**Round padlock with a mostly hidden shackle**

**Who and why**
- Owners of storage units, gates, vans and sheds lose ordinary padlocks to bolt cutters and hacksaws.
- They want a keyed padlock with a round body that leaves very little shackle to attack.

**What it must fit**
- Hasp staples and chain links of stock up to 8 mm thick and 13 mm wide, with eyes of 10 mm or more.
- Shrouded hasps with room for a body 70 mm across and 30 mm deep.

**Security**
- No more than 25 mm of shackle shows when locked, and a hacksaw must not bite on it.
- Stays shut under a 3 kN pull on the shackle, and under a 300 N push along it.
- At least 1,000 different keys.

**Use**
- Two keys on a ring with each lock.
- Opens and closes with one turn of the wrist, 110° at most.
- The key cannot be taken away while the lock is open.
- The key and what it turns take 0.5 N·m without damage.
- 10,000 openings.
- At most 200 g with both keys.

**Environment**
- Hangs outdoors all year in rain. Water that gets in must run out as the lock hangs.

**Business**
- 200,000 a year.
- Works cost at most 5 euros, with keys.
- We are a lock maker with our own press and turning shops. We have no foundry.
- Assembly is bench work by trained but unskilled staff: no filing or fitting of single locks.

The designer's answer:

**What the brief loads**

The 3 kN pull acts outward on the bare part of the shackle. The 300 N push tries to slide the shackle open. The key's 0.5 N·m acts on everything between key and stops. Sizes below count from the seam between the case halves, with the notch for the staple upward.

**Decisions**

1. **An open ring as the shackle.** A U shackle shows two legs and a bow. A straight bolt hides better, but to cross a 13 mm gap with 3 mm of hold at each end it is 19 mm long, and it must draw back fully to one side. With half the gap and a 1.5 mm wall, that takes a half-chord of 27 mm. In a 70 mm disc the bolt's outer edge then lies no further out than √(35² − 27²) = 22 mm, so a staple must reach 13 mm into the body just to meet it. A ring turning inside the rim lies 2 mm from the edge, and the top plate's edge guides it.

2. **An 8 mm bar on a 24 mm radius.** Through a 13 mm wide staple the curved bar needs an eye of 9.1 mm. A 9 mm bar would need 10.1 mm and fail the 10 mm eye. Taking the mouth as a 20 mm span, the pull bends the bar to 3000 × 20 / 4 / 50.3 = about 300 MPa. Case-hardened 16MnCr5 carries that in its core, and its skin, at about 58 HRC, is meant to turn a hacksaw. Chrome protects it.

3. **Two drawn shells as the case.** A solid steel disc 60 mm across and 19 mm thick weighs about 420 g before hollowing, against 200 g allowed, and needs a lot of cutting. Two shells of 1.5 mm stainless 304, welded at the rim, are light and suit press tools at this volume. The body comes out at 60 mm.

4. **Horns that keep the bar off the weld.** A round groove would press the bar onto the rim seam. Each half of the groove is therefore an arc of 4.7 mm radius centred 0.4 mm past the seam, so the two halves form a pointed arch. The bar bears on both drawn walls, about 2.3 mm either side of the seam. Each horn takes 1.5 kN, or about 1 kN square to each wall. This wedges the walls apart with about 0.5 kN per horn, which the welds must hold. The top plate is welded between the shells along the notch and closes each horn to a tube.

5. **A separate catch for the push.** The key's cam could hold the ring by itself. The push would then put 300 × 24 / 20.9 = 345 N on the cam's nose, bend its 4 × 2 mm arm to about 650 MPa, and load the small brass pins of the cylinder. So a catch stands in its own notch in the ring. Its line passes 14.5 mm from the ring's centre, so it takes 300 × 24 / 14.5 = 500 N, straight down its length into a pivot pin held in two plates. It is stainless 420 at 50 HRC, because the cam rubs its finger at every opening.

6. **One cam that unlocks, then drives.** The drive notch is 6.2 mm wide and the nose 3 mm, which gives 3.2 mm of idle travel. In that travel a lobe on the cam lifts the catch. The nose then carries the ring 67°, which takes its tip from 7.4 mm inside the far horn to clear of the 17.8 mm opening. The key turns 94° to open. On the way back the lobe lets the catch drop before the key is free.

7. **Five pins, pointing away from the notch.** Four pins with five depths give 625 codes, too few. Five give 3,125, of which an estimated 2,000 are usable. A sixth would add 2.7 mm and bring the depth to 29.6 mm, for codes nobody asked for. Only the cylinder needs this length, so only a boss over it is 17 mm deep; the rest of the face is 9.5 mm deep. Once the plug turns, the housing wall holds the pins in the key's cuts, and the key stays in.

8. **Letting the key out at the stop.** A pull on the key draws the plug forward until the cam meets the housing, and the pin bores line up there. The cam's stop lies 1° past alignment, or 0.09 mm at the plug's surface. With the plug's 0.04 mm of side play the bores are then up to 0.13 mm out, against the key pins' 0.15 mm of play; without the pull, end play makes it 0.16 mm. The 0.02 mm left must cover the tolerances of stop pin, cam and bores. That chain has to be worked out before release, to show that no lock needs fitting by hand.

9. **A cheap cylinder without a foundry.** A die-cast housing is out. A drawn brass section gives barrel, rib and a T-slot in one bar, which is then bored, parted off and milled. One strip in the slot closes all five chambers, where single plugs would mean a million pressings a year. This serves the 5 euro aim.

10. **Water.** Two 2 mm drains sit at the bottom of the rear shell's rim, and the strip has a weep hole at each chamber.

**Making**

- Shells: drawn, then pierced and trimmed, so holes and notch keep their shape. Walls slope 10°.
- Plates, catch, cam and cover: blanked from strip, with rounded corners. The cam's D hole is broached for a tight fit.
- Shackle: coiled from rod, cut, milled, hardened and plated. Both notches open to the rear and have round roots.
- Stop and pivot pins: cold headed, with shoulders that space the plates 6.8 mm apart.
- Plug: turned, milled, drilled and broached in free-cutting brass. Key pins and drivers come off automatic lathes.
- Keys: blanked, coined, milled and cut to code, then nickel plated.
- Springs and split ring: coiled from wire.
- Bought: the plug's retaining clip, DIN 6799 size 7.

**Assembly**

1. Load the key pins into the plug and slide it into the housing. Add drivers, springs and cover.
2. Press the top plate onto the housing and the cam onto the plug, and push on the clip.
3. Rivet three stop pins and the pivot pin to the bottom plate. Set it on two dimples in the rear shell and spot weld it.
4. Fit the catch spring and catch, lower the top plate with the cylinder, and rivet it. The pins stand unevenly, so it fits one way only.
5. Drop the ring over nose and catch, grease it and try the action.
6. Fit the front shell, weld the rim, open the shackle, weld along the notch, and polish.
7. Wind the keys onto the split ring and try both.

**Check against the brief**

| Target | Verdict |
|---|---|
| 70 × 30 mm | Met: 60 × 26.9 mm, over the plug's face |
| Stock 8 × 13 mm | Met: the locked opening is 17.8 × 12.9 mm with a round floor. Over a 13 mm width it is 9.0 mm high, or 8.7 mm with the ring shifted in its play. The open mouth is 18.6 mm |
| 10 mm eye | Met: 9.1 mm needed |
| 25 mm of shackle showing | Met: about 20 mm |
| Hacksaw | To be tested |
| 3 kN pull | To be tested at the horns and their welds. The ring meets the top plate's edge before the horns, and the plate's share is an estimated 350 to 500 N |
| 300 N push | To be tested: about 180 MPa on the catch's end, 84 MPa shear in the pivot's upper tenon |
| 1,000 keys | Met: about 2,000 |
| Two keys on a ring | Met |
| 110° turn | Met: 95° from stop to stop |
| Key held while open | Met: even the shallowest cut is 0.3 mm deep, and the turned plug leaves its pin less than 0.1 mm to rise |
| 0.5 N·m | To be tested: the key is the weakest piece, with yield estimated at 0.9 N·m |
| 10,000 openings | To be tested |
| 200 g | Met: 175 g |
| Water runs out | To be tested: drains and weep holes are provided |
| Outdoors all year | To be tested for rust: the ring is low-alloy steel, and its chrome rubs in the case |
| 5 euros | Not costed. Drawn shells, the drawn housing section and the single cover serve it |
| Unskilled assembly, no fitting | Not shown: the tolerances in decision 8 are open, and the welds need fixtures that aren't designed yet |

Trade-offs I accept: only the cam and its clip hold the plug against being pulled out, with no guard in the case. The rim is a plain butt seam. Only friction holds the ring open, and a push on it turns the key back.

design.py (build123d, millimetres) builds the pieces and their assembly, and ends with product, the parts list, where each made piece names the folder of its shop programs. Its other words: bodies: what moves as one, the first standing still; joins: how the copies of a body hold; joints: a tree, each at 0 in the pose drawn; after: joints that move first; holds_by: the pair that keeps a setting, or hand, or load; loose: taken away before the rest moves; stops: copies that meet at the end of a range; followers: pushed along until they touch; springs: their two ends; order: each copy with the way it comes from, and how far; show: about six seconds of the product at work; slack: loose by nature, but captive; beside: lies by the product; pushed: stays until it is moved on; in_place: wound, tied or threaded where it sits; yearly: how many are made in a year; spec: the ratings, loads, sizes and flows of such a product; turn: leaves its place by turning.

FILE: design.py
"""Disc padlock, 60 mm, with a five-pin cylinder and two keys on a split ring."""
from math import acos, asin, atan2, cos, degrees, radians, sin, tan

from build123d import *


# Shells: z = 0 is the seam, and the notch points to +y
BODY_D = 60
SHEET, FACE_Z, BOSS_Z = 1.5, 9.5, 17  # gauge and depths
FACE_R, FACE_TIP_R, CROWN_R = 26.4, 5, 300
BOSS_Y, BOSS_R, BOSS_ROOT_Z = -8.6, 14.1, 6.5
DRAFT, EDGE_R, BLEND_R = 10, 3.5, 1.5
NOTCH_W, NOTCH_Y, SCOOP_R, SCOOP_FLARE = 19, 16.5, 9.1, 24
MOUTH_Y, MOUTH_FLARE, HORN_R = 23, 6, 0.8
PLUG_Y, PLUG_HOLE_D = -4.5, 12.2
TRACK_R, TRACK_SINK = 4.7, 0.4  # a pointed arch: a pull bears on both drawn walls, and not on the seam
RIM_R = TRACK_R + SHEET
RIM_CENTRE = Vector(BODY_D / 2 - RIM_R, 0, -TRACK_SINK)
DRAIN_D, DRAIN_SPREAD, DRAIN_TILT = 2, 6, 62
DRAINS = [Rot(Z=side * DRAIN_SPREAD - 90) * Pos(RIM_CENTRE) * Rot(Y=DRAIN_TILT) * Pos(Z=RIM_R) for side in (-1, 1)]
DIMPLE_X, DIMPLE_Y, DIMPLE_R, DIMPLE_H, DIMPLE_HOLE_D = 8, -3, 1.5, 1, 4.5  # two dimples place the frame in the rear shell
DIMPLES = [Pos(side * DIMPLE_X, DIMPLE_Y) for side in (-1, 1)]

# Shackle: angles count from +x, as locked
RING_R, BAR_D, LAND_W, LAND_ARC, LAND_DEPTH = 24, 8, 3.2, 36, 0.5
BAR_CHAMFER, TIP_TAPER = 0.8, 20  # the taper leads the tip into the far horn
TIP_L = BAR_CHAMFER / tan(radians(TIP_TAPER))
RING_TIP, RING_GAP, RING_TRAVEL = 131, 85, 67
ROOT_R, ROOT_Z, FLOOR_R = 1.6, 0.8, 0.5  # corners and floor of both notches, which open to the rear

# Frame: two plates on four riveted posts
PLATE_T, PLATE_PLAY = 1.2, 0.25  # the top plate's edge guides the ring
PLATE_R = RING_R - BAR_D / 2 - PLATE_PLAY
THROAT_Y, THROAT_R = 16, 8.9
RELIEF_Y, RELIEF_R = 17, 15  # the bottom plate clears the notch
LUG_R, RING_OVERRUN = 26, 3  # a lug in the ring's gap stops it so many degrees past its travel
POST_D, POST_L = 4, FACE_Z - SHEET - PLATE_T
TENON_D, RIVET_HOLE_D, RIVET_HEAD_D, RIVET_HEAD_H = 2.5, 2.6, 3.8, 1
PIVOT, PIVOT_D, JOURNAL_D = Vector(14.5, -1), 4.8, 3.85
BRACE = Vector(-15.5, 1.5)  # out of line with the pivot, so that the top plate fits one way up only

# Cam, and the drive notch that it works in
LEVER_T, LEVER_CORNER_R, END_PLAY = 2, 0.8, 0.2
ARM_AT, KEY_OVERRUN = -43.5, 1  # the locked stop lies within the pins' play, so the key comes out there
KEY_TURN = 2 * (90 + ARM_AT) + KEY_OVERRUN
ARM_L, ARM_W, ARM_STRAIGHT, ARM_NECK, NOSE_R, STOP_ALONG = 17.5, 4, 12.5, 2.4, 1.5, 11.5
HUB_R, LOBE_R, LOBE_FROM, LOBE_TO = 7.3, 9, 7, 102
CAM_FIT = 0.04  # takes out the backlash, and is too light to pinch the keyway
STOP = Vector(0, PLUG_Y) + Vector(STOP_ALONG, (ARM_W + POST_D) / 2).rotate(Axis.Z, ARM_AT + KEY_OVERRUN)
POSTS = [STOP, Vector(-STOP.X, STOP.Y), BRACE]
NOSE = Vector(0, PLUG_Y) + Vector(ARM_L, 0).rotate(Axis.Z, ARM_AT)
DRIVE_AT, DRIVE_W, DRIVE_DEPTH = -53, 6.2, 3.1  # wide, so that the catch lifts before the ring moves
DRIVE_CORNER = Pos(NOSE) * Rot(Z=DRIVE_AT) * Pos(DRIVE_DEPTH, NOSE_R)

# Catch, its notch and its spring: the pawl bears the same way as the nose, so the ring's play hardly alters their timing
EYE_R, EYE_HOLE_D, FINGER_AT, FINGER_L, FINGER_W = 4.2, 4, 214, 6.8, 2.4
PAWL_AT, PAWL_L, PAWL_W, CATCH_LIFT = 81.5, 14, 3, 15
PAWL_GAP = 0.25  # the pawl drops before the key is free, and bears before the drivers do
NOTCH_CORNER = Pos(PIVOT) * Rot(Z=PAWL_AT) * Pos(PAWL_L + PAWL_GAP, LEVER_CORNER_R - ROOT_R - PAWL_W / 2)
STOP_FAR, STOP_AT = (STOP - PIVOT).length, degrees(atan2(STOP.Y - PIVOT.Y, STOP.X - PIVOT.X)) % 360
FORK_HALF = degrees(acos((FINGER_L ** 2 + STOP_FAR ** 2 - (FINGER_W + POST_D) ** 2 / 4) / (2 * FINGER_L * STOP_FAR)))
HEEL_AT, CATCH_SWING = STOP_AT + FORK_HALF, STOP_AT - FORK_HALF - FINGER_AT
COIL_WIRE, COIL_R, COIL_PITCH, COIL_TURNS = 0.6, 3, 0.8, 4
LEG_L, HOOK_AT, HOOK_R, HOOK_L = 10, 45, 1.2, 1.6
LEG_SKEW = STOP_AT - 270 - degrees(asin((COIL_R + (COIL_WIRE + POST_D) / 2) / STOP_FAR))
COIL_ANGLE = 360 * COIL_TURNS + PAWL_AT + HOOK_AT - 90 - LEG_SKEW
HOOK_REACH = ((PAWL_W + COIL_WIRE) / 2 + COIL_R * cos(radians(HOOK_AT))) / sin(radians(HOOK_AT))

# Cylinder: depths count from the plug's face, x and y from its axis
PLUG_HEAD_D, PLUG_FACE_D, PLUG_BEVEL = 11.6, 10.2, 0.4
PLUG_END_PLAY = 0.1  # under the head: the pin bores line up with the plug drawn forward, as the key's pull leaves it
PLUG_Z, PLUG_HEAD_H = BOSS_Z + PLUG_BEVEL, SHEET + PLUG_BEVEL - PLUG_END_PLAY  # the bevel stands out of the boss
WAY_LEFT, WAY_RIGHT, WAY_LEDGE, WAY_FLOOR = -0.6, 1.7, 0.2, -2.3
WARD_X, WARD_Y, WARD_W = 0.1, 2.9, 1.2
KEYWAY = [(WAY_LEFT, WAY_FLOOR), (-WAY_LEFT, WAY_FLOOR), (-WAY_LEFT, WAY_LEDGE), (WAY_RIGHT, WAY_LEDGE),
          (WAY_RIGHT, PLUG_HOLE_D / 2), (WAY_LEFT, PLUG_HOLE_D / 2), (WAY_LEFT, WARD_Y + WARD_W / 2),
          (WARD_X, WARD_Y + WARD_W / 2), (WARD_X, WARD_Y - WARD_W / 2), (WAY_LEFT, WARD_Y - WARD_W / 2)]
LEAD_IN, LEAD_IN_D, LEAD_IN_DEPTH, SINK_D = ((WAY_LEFT + WAY_RIGHT) / 2, 2.3), 7, 0.2, 3.2
BORE_D, CHAMBER_D, PLUG_PLAY, PIN_PLAY, DRIVER_PLAY = 10, 2, 0.08, 0.15, 0.2
PLUG_D, PIN_D, DRIVER_D = BORE_D - PLUG_PLAY, CHAMBER_D - PIN_PLAY, CHAMBER_D - DRIVER_PLAY
HOUSING_TOP, BARREL_D, RIB_W, RIB_H, RIB_R, HOUSING_CHAMFER = BOSS_Z - SHEET, 13.4, 5.4, 13.8, 1, 0.9
SPIGOT_STEP, SPIGOT_REACH, SPIGOT_OUT, SPIGOT_FIT = 0.5, 11, 0.5, 0.06
TAIL_FROM, TAIL_FLAT, TAIL_D, TAIL_CHAMFER = PLUG_Z + SPIGOT_OUT, 4, 9.5, 0.3
TAIL_END = PLUG_Z + POST_L - 2 * END_PLAY  # the bottom plate takes a blow on the plug
CLIP_D, CLIP_OUTER_D, CLIP_T, CLIP_GAP, GROOVE_W = 7, 14, 0.9, 5.8, 0.95  # clip and groove to DIN 6799 size 7
GROOVE_FROM = TAIL_FROM + LEVER_T + 0.05  # behind the key's tip, so the clip may lie at any angle
COVER_FROM, COVER_W, COVER_T, COVER_PLAY, COVER_LAP, WEEP_D = 12.3, 3.2, 0.4, 0.1, 0.45, 0.8
PIN_TIP_D, PIN_ROUND, PIN_CHAMFER, PIN_REST_Y, STACK_L = 0.8, 0.4, 0.1, 1.4, 7.6
DRILL_SLOPE = tan(radians(118 / 2))
BORE_TIP_Y = PIN_REST_Y + PIN_TIP_D / 2 + WAY_LEFT - WAY_LEFT / DRILL_SLOPE  # key pins seat on the cone
SPRING_D, SPRING_WIRE, SPRING_COILS, SPRING_FREE = 1.8, 0.16, 12, 8.2
SPRING_L = COVER_FROM + COVER_PLAY - STACK_L + PIN_REST_Y

# Key: the head's centre is its origin, and the blade points to -x
KEY_T, KEY_BACK, KEY_PLAY = 2, 4.75, 0.15  # thickness, and its place in the keyway
HEAD_D, HEAD_HOLE_D, HEAD_HOLE_X, HEAD_EDGE = 19.8, 5.5, 3.9, 0.3
PANEL_D, PANEL_FROM, PANEL_DEPTH, PANEL_SLOPE, COLLAR_D = 17.8, -7.3, 0.25, 60, 7
SHOULDER_X, SHOULDER_Y, SHOULDER_TIP, SHOULDER_FOOT = -14.5, -5.7, 1.7, 2.7
NECK_X, NECK_TOP, NECK_BOTTOM, NECK_R = -13.5, 3.6, -4, 1.8
BACK_Y, BLADE_L, BLADE_H, TIP_DROP, TIP_LAND = 3.4, 19.8, 6.5, 2, 0.9
SHORT, HALF_SHORT, MEDIUM, LONG, EXTRA_LONG = SIZES = range(5)  # the series of key pins, and of the cuts that suit them
CODE = (MEDIUM, SHORT, SHORT, MEDIUM, LONG)  # this lock's: each lock is cut and pinned to the next code of the list
CUT_TOP, CUT_STEP = 6.2, 0.5  # the blade's height under a short pin, and the step from size to size
FIRST_CUT, CUT_PITCH, CUT_FLAT, CUT_SLOPE = 3.8, 2.7, 1.2, 45
RUN_OUT_X, RUN_OUT_D = -14, 20  # groove and rebate run out with their cutters
AXIS_Y = BACK_Y - KEY_BACK
FLUTE_Y, FLUTE_W, FLUTE_DEPTH = AXIS_Y + WARD_Y, WARD_W + 2 * KEY_PLAY, WARD_X - WAY_LEFT
REBATE_Y, REBATE_DEPTH = AXIS_Y + WAY_LEDGE + KEY_PLAY, WAY_RIGHT + WAY_LEFT  # on the far side
PINS = range(len(CODE))
PIN_DEPTHS = [FIRST_CUT + i * CUT_PITCH for i in PINS]
CUT_HEIGHTS = [CUT_TOP - size * CUT_STEP for size in SIZES]
PIN_LENGTHS = [round(KEY_BACK + PLUG_D / 2 - height, 1) for height in CUT_HEIGHTS]
CUT_ROOTS = [(SHOULDER_X - depth, BACK_Y - CUT_HEIGHTS[size]) for depth, size in zip(PIN_DEPTHS, CODE)]

SPLIT_R, SPLIT_WIRE, SPLIT_PITCH, SPLIT_TURNS = 8.3, 0.9, 0.92, 1.9
BUNCH = Pos(3, 52.3, 4.1) * Rot(Z=2) * Rot(Y=-3.7)
KEY_1 = BUNCH * Rot(Z=1.5)
KEY_2 = BUNCH * Pos(0.6, -3.3, -KEY_T) * Rot(Z=15.5)
SPLIT_RING = BUNCH * Pos(9.3, 4, 2.3) * Rot(Z=29.5) * Rot(X=51) * Rot(Z=32)

UP = (Align.CENTER, Align.CENTER, Align.MIN)


def polar(radius, angle):
    return Vector(radius, 0).rotate(Axis.Z, angle)


def dish(inset, front):
    """The solid under a shell's outer face, or under its inner face with the sheet as inset."""
    wall = inset / cos(radians(DRAFT))
    foot = polar(SCOOP_R, -SCOOP_FLARE)
    end = foot + polar(FACE_R, 90 - SCOOP_FLARE)
    with BuildPart() as boss:
        with BuildSketch(Pos(0, BOSS_Y, BOSS_ROOT_Z)):
            Circle(BOSS_R - wall)
        extrude(amount=BOSS_Z - BOSS_ROOT_Z - inset, taper=DRAFT)
        fillet(boss.edges().sort_by(Axis.Z)[-1], EDGE_R - inset)
    with BuildPart() as rim:
        with Locations((0, 0, RIM_CENTRE.Z)):
            Torus(RIM_CENTRE.X, RIM_R - inset, rotation=(0, 0, 90))
        split(bisect_by=Plane.XY)
    with BuildPart() as form:
        with BuildSketch() as crescent:
            Circle(FACE_R)
            with Locations((0, NOTCH_Y)):
                Circle(SCOOP_R, mode=Mode.SUBTRACT)
                Polygon(foot, end, (-end.X, end.Y), (-foot.X, foot.Y), align=None, mode=Mode.SUBTRACT)
            fillet(crescent.vertices().group_by(Axis.Y)[-1], FACE_TIP_R)
            if inset:
                offset(amount=-wall)
        extrude(amount=FACE_Z + 1 if front else FACE_Z - inset, taper=DRAFT)
        if front:
            with Locations((0, 0, FACE_Z - CROWN_R)):
                Sphere(CROWN_R - inset, rotation=(0, 90, 0), mode=Mode.INTERSECT)
        fillet(form.faces().sort_by(Axis.Z)[-1].edges(), EDGE_R - inset)
        for feature in [boss, rim] if front else [rim]:
            add(feature.part)
            fillet([e for e in form.edges(Select.NEW) if e.center().Z > 0.1], BLEND_R + inset)
        if not front:
            with Locations(Pos(Z=FACE_Z - DIMPLE_H + DIMPLE_R) * DIMPLES):
                Sphere(DIMPLE_R + inset, mode=Mode.SUBTRACT)
    return form.part


def trimmed_shell(front):
    outer, inner = dish(0, front), dish(SHEET, front)
    end = Vector(NOTCH_W / 2, 0) + polar(NOTCH_W / 2, 90 - MOUTH_FLARE)
    with BuildPart() as shell:
        add(outer)
        add(inner, mode=Mode.SUBTRACT)
        with BuildSketch() as trim:
            Circle(BODY_D / 2 + 0.2)
            with Locations((0, NOTCH_Y + NOTCH_W / 2)):
                SlotCenterToCenter(NOTCH_W, NOTCH_W, rotation=90, mode=Mode.SUBTRACT)
            with Locations((0, MOUTH_Y)):
                Polygon((NOTCH_W / 2, 0), end, (-end.X, end.Y), (-NOTCH_W / 2, 0), align=None, mode=Mode.SUBTRACT)
            fillet(trim.vertices().group_by(Axis.Y)[-1], HORN_R)
        extrude(amount=BODY_D, both=True, mode=Mode.INTERSECT)
    return shell.part


def make_rear_shell():
    drawn = trimmed_shell(front=False)  # the same dish with a flat face and no boss
    with BuildPart() as shell:
        add(drawn)
        with Locations(*DRAINS):  # lowest in the rim as the lock hangs
            Hole(DRAIN_D / 2, 2 * SHEET)
    return shell.part


def make_front_shell():
    drawn = trimmed_shell(front=True)
    with BuildPart() as shell:
        add(drawn)
        Cylinder(PLATE_R + PLATE_PLAY, PLATE_T, align=UP, mode=Mode.SUBTRACT)  # the notch's wall stands on the top plate
        with Locations((0, PLUG_Y, BOSS_Z)):
            Hole(PLUG_HOLE_D / 2)
    return shell.part


def make_shackle():
    land = CenterArc((0, 0), RING_R, 90 - LAND_ARC / 2, LAND_ARC)
    with BuildPart() as notches:  # drive notch and locking notch
        with BuildSketch(Plane.XY.offset(ROOT_Z)):
            with Locations(DRIVE_CORNER):
                RectangleRounded(BAR_D, DRIVE_W, ROOT_R, align=Align.MAX)
            with Locations(NOTCH_CORNER):
                RectangleRounded(BAR_D, BAR_D, ROOT_R, align=(Align.MAX, Align.MIN))
        extrude(amount=-BAR_D)
        fillet(notches.edges().group_by(Axis.Z)[-1], FLOOR_R)
    with BuildPart() as shackle:
        with BuildSketch(Plane.XZ.rotated((0, 0, RING_TIP + RING_GAP))):
            with Locations((RING_R, 0)):
                Circle(BAR_D / 2)
        revolve(axis=Axis.Z, revolution_arc=360 - RING_GAP)
        chamfer(shackle.faces().filter_by(GeomType.PLANE).sort_by(Axis.Y)[0].edges(), BAR_CHAMFER)
        tip = shackle.faces().filter_by(GeomType.PLANE).sort_by(Axis.Y)[-1]
        chamfer(tip.edges(), BAR_CHAMFER, TIP_L, reference=tip)
        add(notches.part, mode=Mode.SUBTRACT)
        with BuildSketch(Plane.XY.offset(BAR_D / 2 - LAND_DEPTH)):
            SlotArc(land, LAND_W)
        extrude(amount=BAR_D, dir=(0, 0, 1), mode=Mode.SUBTRACT)
    return shackle.part


def housing_outline(inset, reach):
    with BuildSketch() as outline:
        Circle(BARREL_D / 2 - inset)
        Rectangle(RIB_W - 2 * inset, reach - inset, align=(Align.CENTER, Align.MAX))
        fillet(outline.vertices().group_by(Axis.Y)[1], 3 * RIB_R + inset)
        fillet(outline.vertices().group_by(Axis.Y)[0], RIB_R)
    return outline.sketch


def make_top_plate():
    window = housing_outline(SPIGOT_STEP + SPIGOT_FIT / 2, SPIGOT_REACH)  # grips the housing and keys it against turning
    lug_from, lug_to = RING_TIP + RING_OVERRUN, RING_TIP + RING_GAP - RING_TRAVEL - RING_OVERRUN
    with BuildPart() as plate:
        with BuildSketch() as outline:
            Circle(PLATE_R)
            Polygon((0, 0), polar(LUG_R, lug_from), polar(LUG_R, lug_to), align=None)
            with Locations((0, THROAT_Y)):
                Circle(THROAT_R, mode=Mode.SUBTRACT)
            fillet([v for v in outline.vertices() if v.Y > 1], PLATE_T / 2)
            with Locations((0, PLUG_Y)):
                add(window, mode=Mode.SUBTRACT)
            with Locations(PIVOT, *POSTS):
                Circle(RIVET_HOLE_D / 2, mode=Mode.SUBTRACT)
        extrude(amount=PLATE_T)
    return plate.part


def make_bottom_plate():
    with BuildPart() as plate:
        with BuildSketch() as outline:
            Circle(PLATE_R)
            with Locations((0, RELIEF_Y)):
                Circle(RELIEF_R, mode=Mode.SUBTRACT)
            fillet(outline.vertices().group_by(Axis.Y)[-1], PLATE_T)
            with Locations(DIMPLES):
                Circle(DIMPLE_HOLE_D / 2, mode=Mode.SUBTRACT)
        extrude(amount=PLATE_T)
        with Locations(*[Pos(at) * Rot(X=180) for at in (PIVOT, *POSTS)]):
            CounterSinkHole(RIVET_HOLE_D / 2, RIVET_HEAD_D / 2, counter_sink_angle=90)
    return plate.part


def riveted_post(steps):
    """A post of (diameter, top) steps, riveted flush below and to a head above."""
    with BuildPart() as post:
        with Locations((0, 0, -PLATE_T)):
            Cylinder(TENON_D / 2, POST_L + 2 * PLATE_T, align=UP)
            Cone(RIVET_HEAD_D / 2, TENON_D / 2, (RIVET_HEAD_D - TENON_D) / 2, align=UP)
        for diameter, top in steps:
            Cylinder(diameter / 2, top, align=UP)
        with Locations((0, 0, POST_L + PLATE_T)):
            Cylinder(RIVET_HEAD_D / 2, RIVET_HEAD_H, align=UP)
        fillet(post.edges().sort_by(Axis.Z)[-1], RIVET_HEAD_H / 2)
    return post.part


def make_stop_pin():
    return riveted_post([(POST_D, POST_L)])


def make_pivot_pin():
    return riveted_post([(PIVOT_D, POST_L - LEVER_T - 2 * END_PLAY), (JOURNAL_D, POST_L)])


def cam_hole():
    with BuildSketch() as hole:
        Circle((PLUG_D - CAM_FIT) / 2)
        split(bisect_by=Plane.ZX.offset(CAM_FIT / 2 - TAIL_FLAT))
    return hole.sketch


def make_cam():
    hole, side = cam_hole(), [(0, ARM_W / 2), (ARM_STRAIGHT, ARM_W / 2), (ARM_L, ARM_NECK / 2)]
    with BuildPart() as cam:
        with BuildSketch() as outline:
            Circle(LOBE_R)  # the lobe lifts the catch and holds it up
            Polygon((0, 0), polar(2 * LOBE_R, LOBE_FROM), polar(2 * LOBE_R, LOBE_TO), align=None, mode=Mode.INTERSECT)
            with Locations(Rot(Z=ARM_AT)):  # the arm drives the shackle, between two stop pins
                Circle(HUB_R)
                Polygon(*[(x, -y) for x, y in side], *side[::-1], align=None)
                with Locations((ARM_L, 0)):
                    Circle(NOSE_R)
            fillet([v for v in outline.vertices() if Vector(v).length < ARM_L], LEVER_CORNER_R)
            add(hole, mode=Mode.SUBTRACT)
        extrude(amount=LEVER_T)
    return cam.part


def make_catch():
    with BuildPart() as catch:
        with BuildSketch() as outline:
            Circle(EYE_R)
            for angle in (FINGER_AT, HEEL_AT):  # the cam lifts the finger, and the heel rests on a stop pin
                SlotCenterPoint(polar(FINGER_L / 2, angle), polar(FINGER_L, angle), FINGER_W)
            Rectangle(PAWL_L, PAWL_W, rotation=PAWL_AT, align=(Align.MIN, Align.CENTER))  # a push goes straight into the pivot
            fillet([v for v in outline.vertices() if Vector(v).length < EYE_R + 0.01 or Vector(v).length > PAWL_L], LEVER_CORNER_R)
            Circle(EYE_HOLE_D / 2, mode=Mode.SUBTRACT)
        extrude(amount=LEVER_T)
    return catch.part


def catch_spring_path():
    """A leg that bears on a stop pin, the coils, and a leg whose hook rises behind the pawl."""
    with BuildLine() as path:
        coil = Helix(COIL_PITCH, COIL_PITCH * COIL_ANGLE / 360, COIL_R)
        Line((COIL_R, -LEG_L), coil @ 0)
        knee = coil @ 1 + polar(HOOK_REACH, COIL_ANGLE + 90)
        FilletPolyline(coil @ 1, knee, knee + (0, 0, HOOK_R + HOOK_L), radius=HOOK_R)
    return path.wire()


def wire_form(path, diameter):
    with BuildPart() as wire:
        with BuildSketch(Plane(path @ 0, z_dir=path % 0)):
            Circle(diameter / 2)
        sweep(path=path)
    return wire.part


def make_catch_spring():
    return wire_form(catch_spring_path(), COIL_WIRE)


def make_split_ring():
    height = SPLIT_TURNS * SPLIT_PITCH
    return wire_form(Helix(SPLIT_PITCH, height, SPLIT_R, center=(0, 0, -height / 2)), SPLIT_WIRE)


def housing_profile():
    """The drawn section: a barrel, and a rib with a T-slot for the cover."""
    outline = housing_outline(0, RIB_H)
    with BuildSketch() as profile:
        add(outline)
        with Locations((0, -COVER_FROM)):
            Rectangle(COVER_W + 2 * COVER_PLAY, COVER_T + COVER_PLAY, align=(Align.CENTER, Align.MAX), mode=Mode.SUBTRACT)
            Rectangle(COVER_W - 2 * COVER_LAP, RIB_H, align=(Align.CENTER, Align.MAX), mode=Mode.SUBTRACT)
    return profile.sketch


def make_housing():
    profile, spigot, top = housing_profile(), housing_outline(SPIGOT_STEP, SPIGOT_REACH), housing_outline(0, RIB_H)
    with BuildPart() as housing:
        extrude(Pos(Z=PLATE_T) * top, HOUSING_TOP - PLATE_T)
        chamfer(housing.edges().group_by(Axis.Z)[-1], HOUSING_CHAMFER)  # seats under the boss's round edge
        extrude(profile, HOUSING_TOP, mode=Mode.INTERSECT)
        extrude(Pos(Z=PLATE_T) * spigot, -PLATE_T - SPIGOT_OUT)
        Hole(BORE_D / 2)
        with BuildSketch(Plane.XZ):
            with Locations(*[(0, PLUG_Z - depth) for depth in PIN_DEPTHS]):
                Circle(CHAMBER_D / 2)
        extrude(amount=RIB_H, mode=Mode.SUBTRACT)
    return housing.part

def make_chamber_cover():
    with BuildPart() as cover:  # shut in its slot by top plate and front shell
        with BuildSketch():
            RectangleRounded(COVER_W, HOUSING_TOP - PLATE_T - END_PLAY, COVER_W / 4, align=(Align.CENTER, Align.MIN))
            with Locations(*[(0, PLUG_Z - PLATE_T - depth) for depth in PIN_DEPTHS]):  # each chamber drains here
                Circle(WEEP_D / 2, mode=Mode.SUBTRACT)
        extrude(amount=COVER_T)
    return cover.part


def make_plug():
    steps = [(0, 0), (PLUG_FACE_D, 0), (PLUG_HEAD_D, PLUG_BEVEL), (PLUG_HEAD_D, PLUG_HEAD_H), (PLUG_D, PLUG_HEAD_H),
             (PLUG_D, GROOVE_FROM), (CLIP_D, GROOVE_FROM), (CLIP_D, GROOVE_FROM + GROOVE_W),
             (TAIL_D, GROOVE_FROM + GROOVE_W), (TAIL_D, TAIL_END), (0, TAIL_END)]
    cone = CHAMBER_D / 2 / DRILL_SLOPE
    with BuildPart() as plug:
        with BuildSketch(Plane.XZ):
            Polygon(*[(diameter / 2, -depth) for diameter, depth in steps[::-1]], align=None)
        revolve(axis=Axis.Z)
        chamfer(plug.edges().sort_by(Axis.Z)[0], TAIL_CHAMFER)
        with BuildSketch():
            Polygon(*KEYWAY, align=None)
        extrude(amount=-TAIL_END, mode=Mode.SUBTRACT)
        with Locations(LEAD_IN):
            Hole(LEAD_IN_D / 2, LEAD_IN_DEPTH)
        with Locations(Pos(*LEAD_IN, -LEAD_IN_DEPTH) * Rot(X=180)):
            Cone(SINK_D / 2, 0, SINK_D / 2 / DRILL_SLOPE, align=UP, mode=Mode.SUBTRACT)
        with Locations((0, -TAIL_FLAT, -TAIL_FROM)):
            Box(PLUG_D, PLUG_D, PLUG_D, align=(Align.CENTER, Align.MAX, Align.MAX), mode=Mode.SUBTRACT)
        with Locations(*[Pos(0, BORE_TIP_Y - cone, -depth) * Rot(X=-90) for depth in PIN_DEPTHS]):
            Cone(CHAMBER_D / 2, 0, cone, align=UP, mode=Mode.SUBTRACT)
            Cylinder(CHAMBER_D / 2, BORE_D, align=(Align.CENTER, Align.CENTER, Align.MAX), mode=Mode.SUBTRACT)
    return plug.part


def key_pin(size):
    with BuildPart() as pin:
        Cylinder(PIN_D / 2, PIN_LENGTHS[size], align=UP)
        chamfer(pin.edges().sort_by(Axis.Z)[0], (PIN_D - PIN_TIP_D) / 2)
        fillet(pin.edges().sort_by(Axis.Z)[-1], PIN_ROUND)
    return pin.part


def driver_for(size):
    with BuildPart() as pin:
        Cylinder(DRIVER_D / 2, STACK_L - PIN_LENGTHS[size], align=UP)
        chamfer(pin.edges().filter_by(GeomType.CIRCLE), PIN_CHAMFER)
    return pin.part


def make_short_key_pin():
    return key_pin(SHORT)


def make_half_short_key_pin():
    return key_pin(HALF_SHORT)


def make_medium_key_pin():
    return key_pin(MEDIUM)


def make_long_key_pin():
    return key_pin(LONG)


def make_extra_long_key_pin():
    return key_pin(EXTRA_LONG)


def make_long_driver():
    return driver_for(SHORT)


def make_half_long_driver():
    return driver_for(HALF_SHORT)


def make_medium_driver():
    return driver_for(MEDIUM)


def make_short_driver():
    return driver_for(LONG)


def make_extra_short_driver():
    return driver_for(EXTRA_LONG)


def make_pin_spring():
    with BuildPart() as spring:
        Cylinder(SPRING_D / 2, SPRING_L, align=UP)
        Hole(SPRING_D / 2 - SPRING_WIRE)
    return spring.part


def make_clip():
    with BuildPart() as clip:
        with BuildSketch():
            Circle(CLIP_OUTER_D / 2)
            Circle(CLIP_D / 2, mode=Mode.SUBTRACT)
            Rectangle(CLIP_OUTER_D, CLIP_GAP, align=(Align.MIN, Align.CENTER), mode=Mode.SUBTRACT)
        extrude(amount=CLIP_T)
    return clip.part


def key_outline():
    tip, ramp = SHOULDER_X - BLADE_L, BLADE_H - TIP_DROP - TIP_LAND
    with BuildSketch() as outline:
        Circle(HEAD_D / 2)
        Polygon((0, NECK_TOP), (NECK_X, NECK_TOP), (SHOULDER_X, BACK_Y), (tip + TIP_DROP, BACK_Y),
                (tip, BACK_Y - TIP_DROP), (tip, BACK_Y - TIP_DROP - TIP_LAND), (tip + ramp, BACK_Y - BLADE_H),
                (SHOULDER_X, BACK_Y - BLADE_H), (SHOULDER_X, SHOULDER_Y), (SHOULDER_X + SHOULDER_TIP, SHOULDER_Y),
                (SHOULDER_X + SHOULDER_FOOT, NECK_BOTTOM), (0, NECK_BOTTOM), align=None)
        fillet([v for v in outline.vertices() if SHOULDER_X + 2 < v.X < 0], NECK_R)
        fillet([v for v in outline.vertices() if abs(v.Y - SHOULDER_Y) < 0.01], 0.9)
        with Locations((HEAD_HOLE_X, 0)):
            Circle(HEAD_HOLE_D / 2, mode=Mode.SUBTRACT)
    return outline.sketch


def key_blank():
    """The key as coined: round edges, and a sunk panel in each side of the head."""
    outline = key_outline()
    with BuildPart() as panels:
        with BuildSketch() as panel:
            Circle(PANEL_D / 2)
            split(bisect_by=Plane.YZ.offset(PANEL_FROM))
            fillet(panel.vertices().group_by(Axis.X)[0], NECK_R)
            with Locations((HEAD_HOLE_X, 0)):
                Circle(COLLAR_D / 2, mode=Mode.SUBTRACT)
        extrude(amount=PANEL_DEPTH)
        draft(panels.faces().filter_by(Plane.XY, reverse=True), Plane.XY, PANEL_SLOPE)
        mirror(about=Plane.XY.offset(KEY_T / 2))
    with BuildPart() as blank:
        extrude(outline, KEY_T)
        fillet(blank.faces().filter_by(Plane.XY).edges(), HEAD_EDGE)
        add(panels.part, mode=Mode.SUBTRACT)
    return blank.part


def make_key():
    blank = key_blank()
    with BuildPart() as key:
        add(blank)
        with BuildSketch(Plane.XZ.offset(-FLUTE_Y)):
            with Locations((RUN_OUT_X - BLADE_L, KEY_T - FLUTE_DEPTH + RUN_OUT_D / 2)):
                SlotCenterToCenter(2 * BLADE_L, RUN_OUT_D)
        extrude(amount=FLUTE_W / 2, both=True, mode=Mode.SUBTRACT)
        with BuildSketch(Plane.XZ.offset(-REBATE_Y)):
            with Locations((RUN_OUT_X - BLADE_L, REBATE_DEPTH - RUN_OUT_D / 2)):
                SlotCenterToCenter(2 * BLADE_L, RUN_OUT_D)
        extrude(amount=BLADE_H, mode=Mode.SUBTRACT)
        with BuildSketch():
            with Locations(*CUT_ROOTS):
                Trapezoid(CUT_FLAT + 2 * CUT_PITCH / tan(radians(CUT_SLOPE)), CUT_PITCH, CUT_SLOPE, align=(Align.CENTER, Align.MAX))
        extrude(amount=KEY_T, mode=Mode.SUBTRACT)
    return key.part


LOCK = Pos(Z=FACE_Z)
CYLINDER = LOCK * Pos(0, PLUG_Y)
POST_FOOT = LOCK * Pos(Z=-POST_L)
CATCH_SPRING = POST_FOOT * Pos(PIVOT) * Pos(Z=COIL_WIRE / 2) * Rot(Z=LEG_SKEW)


def stack(i, behind):
    """The place in pin stack i that lies so far behind the key pin's tip."""
    return CYLINDER * Pos(0, PIN_REST_Y - behind, PLUG_Z - PIN_DEPTHS[i]) * Rot(X=90)


def pin_places(size):
    return [stack(i, 0) for i in PINS if CODE[i] == size]


def driver_places(size):
    return [at * Pos(Z=PIN_LENGTHS[size]) for at in pin_places(size)]


if __name__ == "__main__":
    key, stop_pin, pin_spring = make_key(), make_stop_pin(), make_pin_spring()
    assembly = Compound(children=[
        LOCK * Rot(Y=180) * make_rear_shell(),  # Rear shell-1
        LOCK * make_front_shell(),  # Front shell-1
        LOCK * make_shackle(),  # Shackle-1
        POST_FOOT * Pos(Z=-PLATE_T) * make_bottom_plate(),  # Bottom plate-1
        LOCK * make_top_plate(),  # Top plate-1
        *[POST_FOOT * Pos(at) * stop_pin for at in POSTS],  # Stop pin
        POST_FOOT * Pos(PIVOT) * make_pivot_pin(),  # Pivot pin-1
        LOCK * Pos(PIVOT) * Pos(Z=-END_PLAY - LEVER_T) * make_catch(),  # Catch-1
        CATCH_SPRING * make_catch_spring(),  # Catch spring-1
        CYLINDER * make_housing(),  # Housing-1
        CYLINDER * Pos(Z=PLUG_Z) * make_plug(),  # Plug-1
        CYLINDER * Pos(Z=PLUG_Z - TAIL_FROM - LEVER_T) * make_cam(),  # Cam-1
        CYLINDER * Pos(Z=PLUG_Z - GROOVE_FROM - CLIP_T) * Rot(Z=90) * make_clip(),  # Clip-1
        *[at * make_short_key_pin() for at in pin_places(SHORT)],  # Short key pin
        *[at * make_half_short_key_pin() for at in pin_places(HALF_SHORT)],  # Half short key pin
        *[at * make_medium_key_pin() for at in pin_places(MEDIUM)],  # Medium key pin
        *[at * make_long_key_pin() for at in pin_places(LONG)],  # Long key pin
        *[at * make_extra_long_key_pin() for at in pin_places(EXTRA_LONG)],  # Extra long key pin
        *[at * make_long_driver() for at in driver_places(SHORT)],  # Long driver
        *[at * make_half_long_driver() for at in driver_places(HALF_SHORT)],  # Half long driver
        *[at * make_medium_driver() for at in driver_places(MEDIUM)],  # Medium driver
        *[at * make_short_driver() for at in driver_places(LONG)],  # Short driver
        *[at * make_extra_short_driver() for at in driver_places(EXTRA_LONG)],  # Extra short driver
        *[stack(i, STACK_L) * pin_spring for i in PINS],  # Pin spring
        CYLINDER * Pos(0, -COVER_FROM - COVER_PLAY, PLATE_T) * Rot(X=90) * make_chamber_cover(),  # Chamber cover-1
        KEY_1 * key,  # Key-1
        KEY_2 * key,  # Key-2
        SPLIT_RING * make_split_ring(),  # Split ring-1
    ])

FAN = 90
KEY_EYE = KEY_1 * Pos(HEAD_HOLE_X, 0)
KEY_HOME = CYLINDER * Pos(WAY_RIGHT - KEY_PLAY, -AXIS_Y, PLUG_Z - SHOULDER_X) * Rot(Y=-90)
CARRY = Plane(KEY_HOME * (KEY_EYE * Rot(Z=-FAN) * Pos(-HEAD_HOLE_X, 0)).inverse())
SWING_AXIS = (CARRY.x_dir - (1, 0, 0)).cross(CARRY.y_dir - (0, 1, 0)).normalized()
SWING = SWING_AXIS.cross(Vector(1, 0)).get_angle(SWING_AXIS.cross(CARRY.x_dir))
KEY_IN = CARRY.origin.dot(SWING_AXIS) / SWING_AXIS.Z
KEY_OUT = KEY_IN + BLADE_L + 5
CHORD = CARRY.origin - (0, 0, KEY_IN)
SWING_AT = (CHORD + SWING_AXIS.cross(CHORD) / tan(radians(SWING / 2))) / 2

ABOVE, BELOW, RIB_SIDE = [0, 0, 1], [0, 0, -1], [0, -1, 0]
PIN_SERIES = [f"{name} key pin" for name in ("Short", "Half short", "Medium", "Long", "Extra long")]
DRIVER_SERIES = [f"{name} driver" for name in ("Long", "Half long", "Medium", "Short", "Extra short")]
KEY_PINS = [f"{PIN_SERIES[size]}-{CODE[:i + 1].count(size)}" for i, size in enumerate(CODE)]
DRIVERS = [f"{DRIVER_SERIES[size]}-{CODE[:i + 1].count(size)}" for i, size in enumerate(CODE)]
RIVETED = ["Stop pin-1", "Stop pin-2", "Stop pin-3", "Pivot pin-1"]
RING_ENDS = [-RING_OVERRUN, RING_TRAVEL + RING_OVERRUN]


def made(material, finish, *names, **more):
    return {name: {"folder": name.lower().replace(" ", "_"), "material": material, "finish": finish, **more} for name in names}


product = {
    "name": "Disc padlock, 60 mm",
    "yearly": 200000,
    "pieces": {
        **made("stainless steel 304", "polished stainless steel", "Front shell", "Rear shell"),
        **made("stainless steel 304", "stainless steel", "Top plate", "Bottom plate"),
        **made("stainless steel 304", "stainless steel", "Stop pin", "Pivot pin", set=True),
        **made("stainless steel 420", "stainless steel", "Catch"),
        **made("stainless spring steel 301", "stainless steel", "Cam", "Catch spring", "Pin spring"),
        **made("case-hardening steel 16MnCr5", "chrome", "Shackle"),
        **made("brass C360", "brass", "Housing", "Plug", *[series[size] for series in (PIN_SERIES, DRIVER_SERIES) for size in CODE]),
        **made("brass C260", "brass", "Chamber cover"),
        **made("brass C260", "nickel", "Key"),
        **made("spring steel", "nickel", "Split ring"),
        "Clip": {"bought": "DIN6799 7", "material": "stainless spring steel 301", "finish": "stainless steel"},
    },
    "bodies": {
        "case": ["Rear shell-1"],
        "plug": ["Plug-1", "Cam-1", "Clip-1"],
        "shackle": ["Shackle-1"],
        "catch": ["Catch-1"],
        **{f"pin {i + 1}": [KEY_PINS[i]] for i in PINS},
        **{f"driver {i + 1}": [DRIVERS[i]] for i in PINS},
        "bunch": ["Key-2", "Split ring-1"],
        "key": ["Key-1"],
    },
    "joins": [
        ["Front shell-1", "Rear shell-1", "weld"],  # TIG round the rim between copper chills; the arch's point leaves room for the root
        *[[shell, "Top plate-1", "weld"] for shell in ("Front shell-1", "Rear shell-1")],  # along the notch, which closes the horns
        ["Bottom plate-1", "Rear shell-1", "weld"],  # spot welds beside the posts
        *[[post, plate, "stake"] for post in RIVETED for plate in ("Bottom plate-1", "Top plate-1")],  # riveted
        ["Housing-1", "Top plate-1", "press"],
        ["Cam-1", "Plug-1", "press"],
        ["Clip-1", "Plug-1", "snap"],
        ["Split ring-1", "Key-2", "linked"],
    ],
    "joints": [
        # All five drivers hold the plug, and the catch the shackle, only when locked; open, friction holds both
        {"name": "turn", "type": "hinge", "on": "case", "moves": "plug", "at": CYLINDER.position, "axis": BELOW,
         "range": [-KEY_OVERRUN, KEY_TURN], "after": {"fan": FAN, "keys.turn": SWING, "keys.slide": KEY_IN}, "holds_by": [DRIVERS[0], "Plug-1"]},
        {"name": "shackle", "type": "hinge", "on": "case", "moves": "shackle", "at": LOCK.position, "axis": BELOW,
         "range": RING_ENDS, "after": {"catch": CATCH_LIFT}, "holds_by": ["Catch-1", "Shackle-1"]},
        {"name": "catch", "type": "hinge", "on": "case", "moves": "catch", "at": LOCK.position + PIVOT, "axis": ABOVE,
         "range": [0, CATCH_SWING]},
        # The pins run as far as a key lifts them; their springs would let them go a little further
        *[{"name": f"{kind} {i + 1}", "type": "slide", "on": on, "moves": f"{kind} {i + 1}", "at": stack(i, 0).position,
           "axis": RIB_SIDE, "range": [0, PIN_REST_Y + BLADE_H - KEY_BACK]}
          for kind, on in (("pin", "plug"), ("driver", "case")) for i in PINS],
        {"name": "keys", "type": "turn-slide", "on": "plug", "moves": "bunch", "at": SWING_AT, "axis": ABOVE, "about": SWING_AXIS,
         "range": {"slide": [0, KEY_OUT], "turn": [0, SWING]}, "after": {"keys.slide": KEY_OUT}, "loose": True},
        {"name": "fan", "type": "hinge", "on": "bunch", "moves": "key", "at": KEY_EYE.position, "axis": -KEY_EYE.z_axis.direction,
         "slack": True},
    ],
    "stops": [
        {"joint": "turn", "at": -KEY_OVERRUN, "between": ["Cam-1", "Stop pin-1"]},
        {"joint": "turn", "at": KEY_TURN, "between": ["Cam-1", "Stop pin-2"]},
        *[{"joint": "shackle", "at": end, "between": ["Shackle-1", "Top plate-1"]} for end in RING_ENDS],
        *[{"joint": "catch", "at": end, "between": ["Catch-1", "Stop pin-1"]} for end in (0, CATCH_SWING)],
    ],
    "followers": [
        {"joint": "catch", "between": ["Catch-1", "Cam-1", "Shackle-1"], "toward": -1},
        {"joint": "shackle", "between": ["Shackle-1", "Cam-1"], "pushed": True},
        *[{"joint": f"pin {i + 1}", "between": [KEY_PINS[i], "Key-1"], "toward": -1} for i in PINS],
        *[{"joint": f"driver {i + 1}", "between": [DRIVERS[i], KEY_PINS[i], "Plug-1"], "toward": -1} for i in PINS],
    ],
    "springs": [
        {"copy": "Catch spring-1", "from": ["case", (CATCH_SPRING * catch_spring_path()) @ 0],
         "to": ["catch", (CATCH_SPRING * catch_spring_path()) @ 1]},
        *[{"copy": f"Pin spring-{i + 1}", "from": ["case", stack(i, STACK_L + SPRING_L).position],
           "to": [f"driver {i + 1}", stack(i, STACK_L).position]} for i in PINS],
    ],
    "order": [
        {"group": "cylinder", "steps": [
            {"put": ["Plug-1"]},
            {"put": KEY_PINS, "from": RIB_SIDE, "travel": 10},
            {"put": ["Housing-1"], "from": BELOW, "travel": 25},
            {"put": DRIVERS, "from": RIB_SIDE, "travel": 15},
            {"put": [f"Pin spring-{i + 1}" for i in PINS], "from": RIB_SIDE, "travel": 10},
            {"put": ["Chamber cover-1"], "from": ABOVE, "travel": 20},
            {"put": ["Top plate-1"], "from": BELOW, "travel": 10},
            {"put": ["Cam-1"], "from": BELOW, "travel": 10},
            {"put": ["Clip-1"], "from": RIB_SIDE, "travel": 30},
        ]},
        # The posts are riveted twice: their feet here, and their heads once the top plate is on
        {"group": "frame", "steps": [{"put": ["Bottom plate-1"]}, {"put": RIVETED, "from": ABOVE, "travel": 10}]},
        {"put": ["Rear shell-1"]},
        *[{"put": [copy], "from": ABOVE, "travel": 25}
          for copy in ("@frame", "Catch spring-1", "Catch-1", "@cylinder", "Shackle-1", "Front shell-1", "Key-2", "Key-1")],
        {"put": ["Split ring-1"], "in_place": "threaded"},
    ],
    "show": [
        {"move": {"keys.slide": 20}, "seconds": 0.3},
        {"move": {"fan": FAN, "keys.turn": SWING, "keys.slide": KEY_OUT}, "seconds": 0.9},
        {"move": {"keys.slide": KEY_IN}, "seconds": 0.8},
        {"move": {"turn": KEY_TURN}, "seconds": 1.4},
        {"move": {"turn": KEY_TURN}, "seconds": 0.7},
        {"move": {"turn": 0}, "seconds": 1.3},
        {"move": {"keys.slide": KEY_OUT}, "seconds": 0.7},
    ],
    "spec": {
        "grams": 175,
        "work": [{"drive": "turn", "by": "finger", "out": "shackle", "travel": RING_TRAVEL}],
        # The lock must stay shut under this pull. The open ring springs, so the top plate takes little of it, and the horns the rest
        "loads": [{"on": "Shackle-1", "newtons": 3000, "way": [0, 1, 0], "at": [0, RING_R - BAR_D / 2, FACE_Z]},
                  {"joint": "turn", "newton_metres": 0.5}],  # as rated; a hand can give the 0.9 at which the key yields
    },
    "beside": ["Key-1", "Key-2", "Split ring-1"],
}
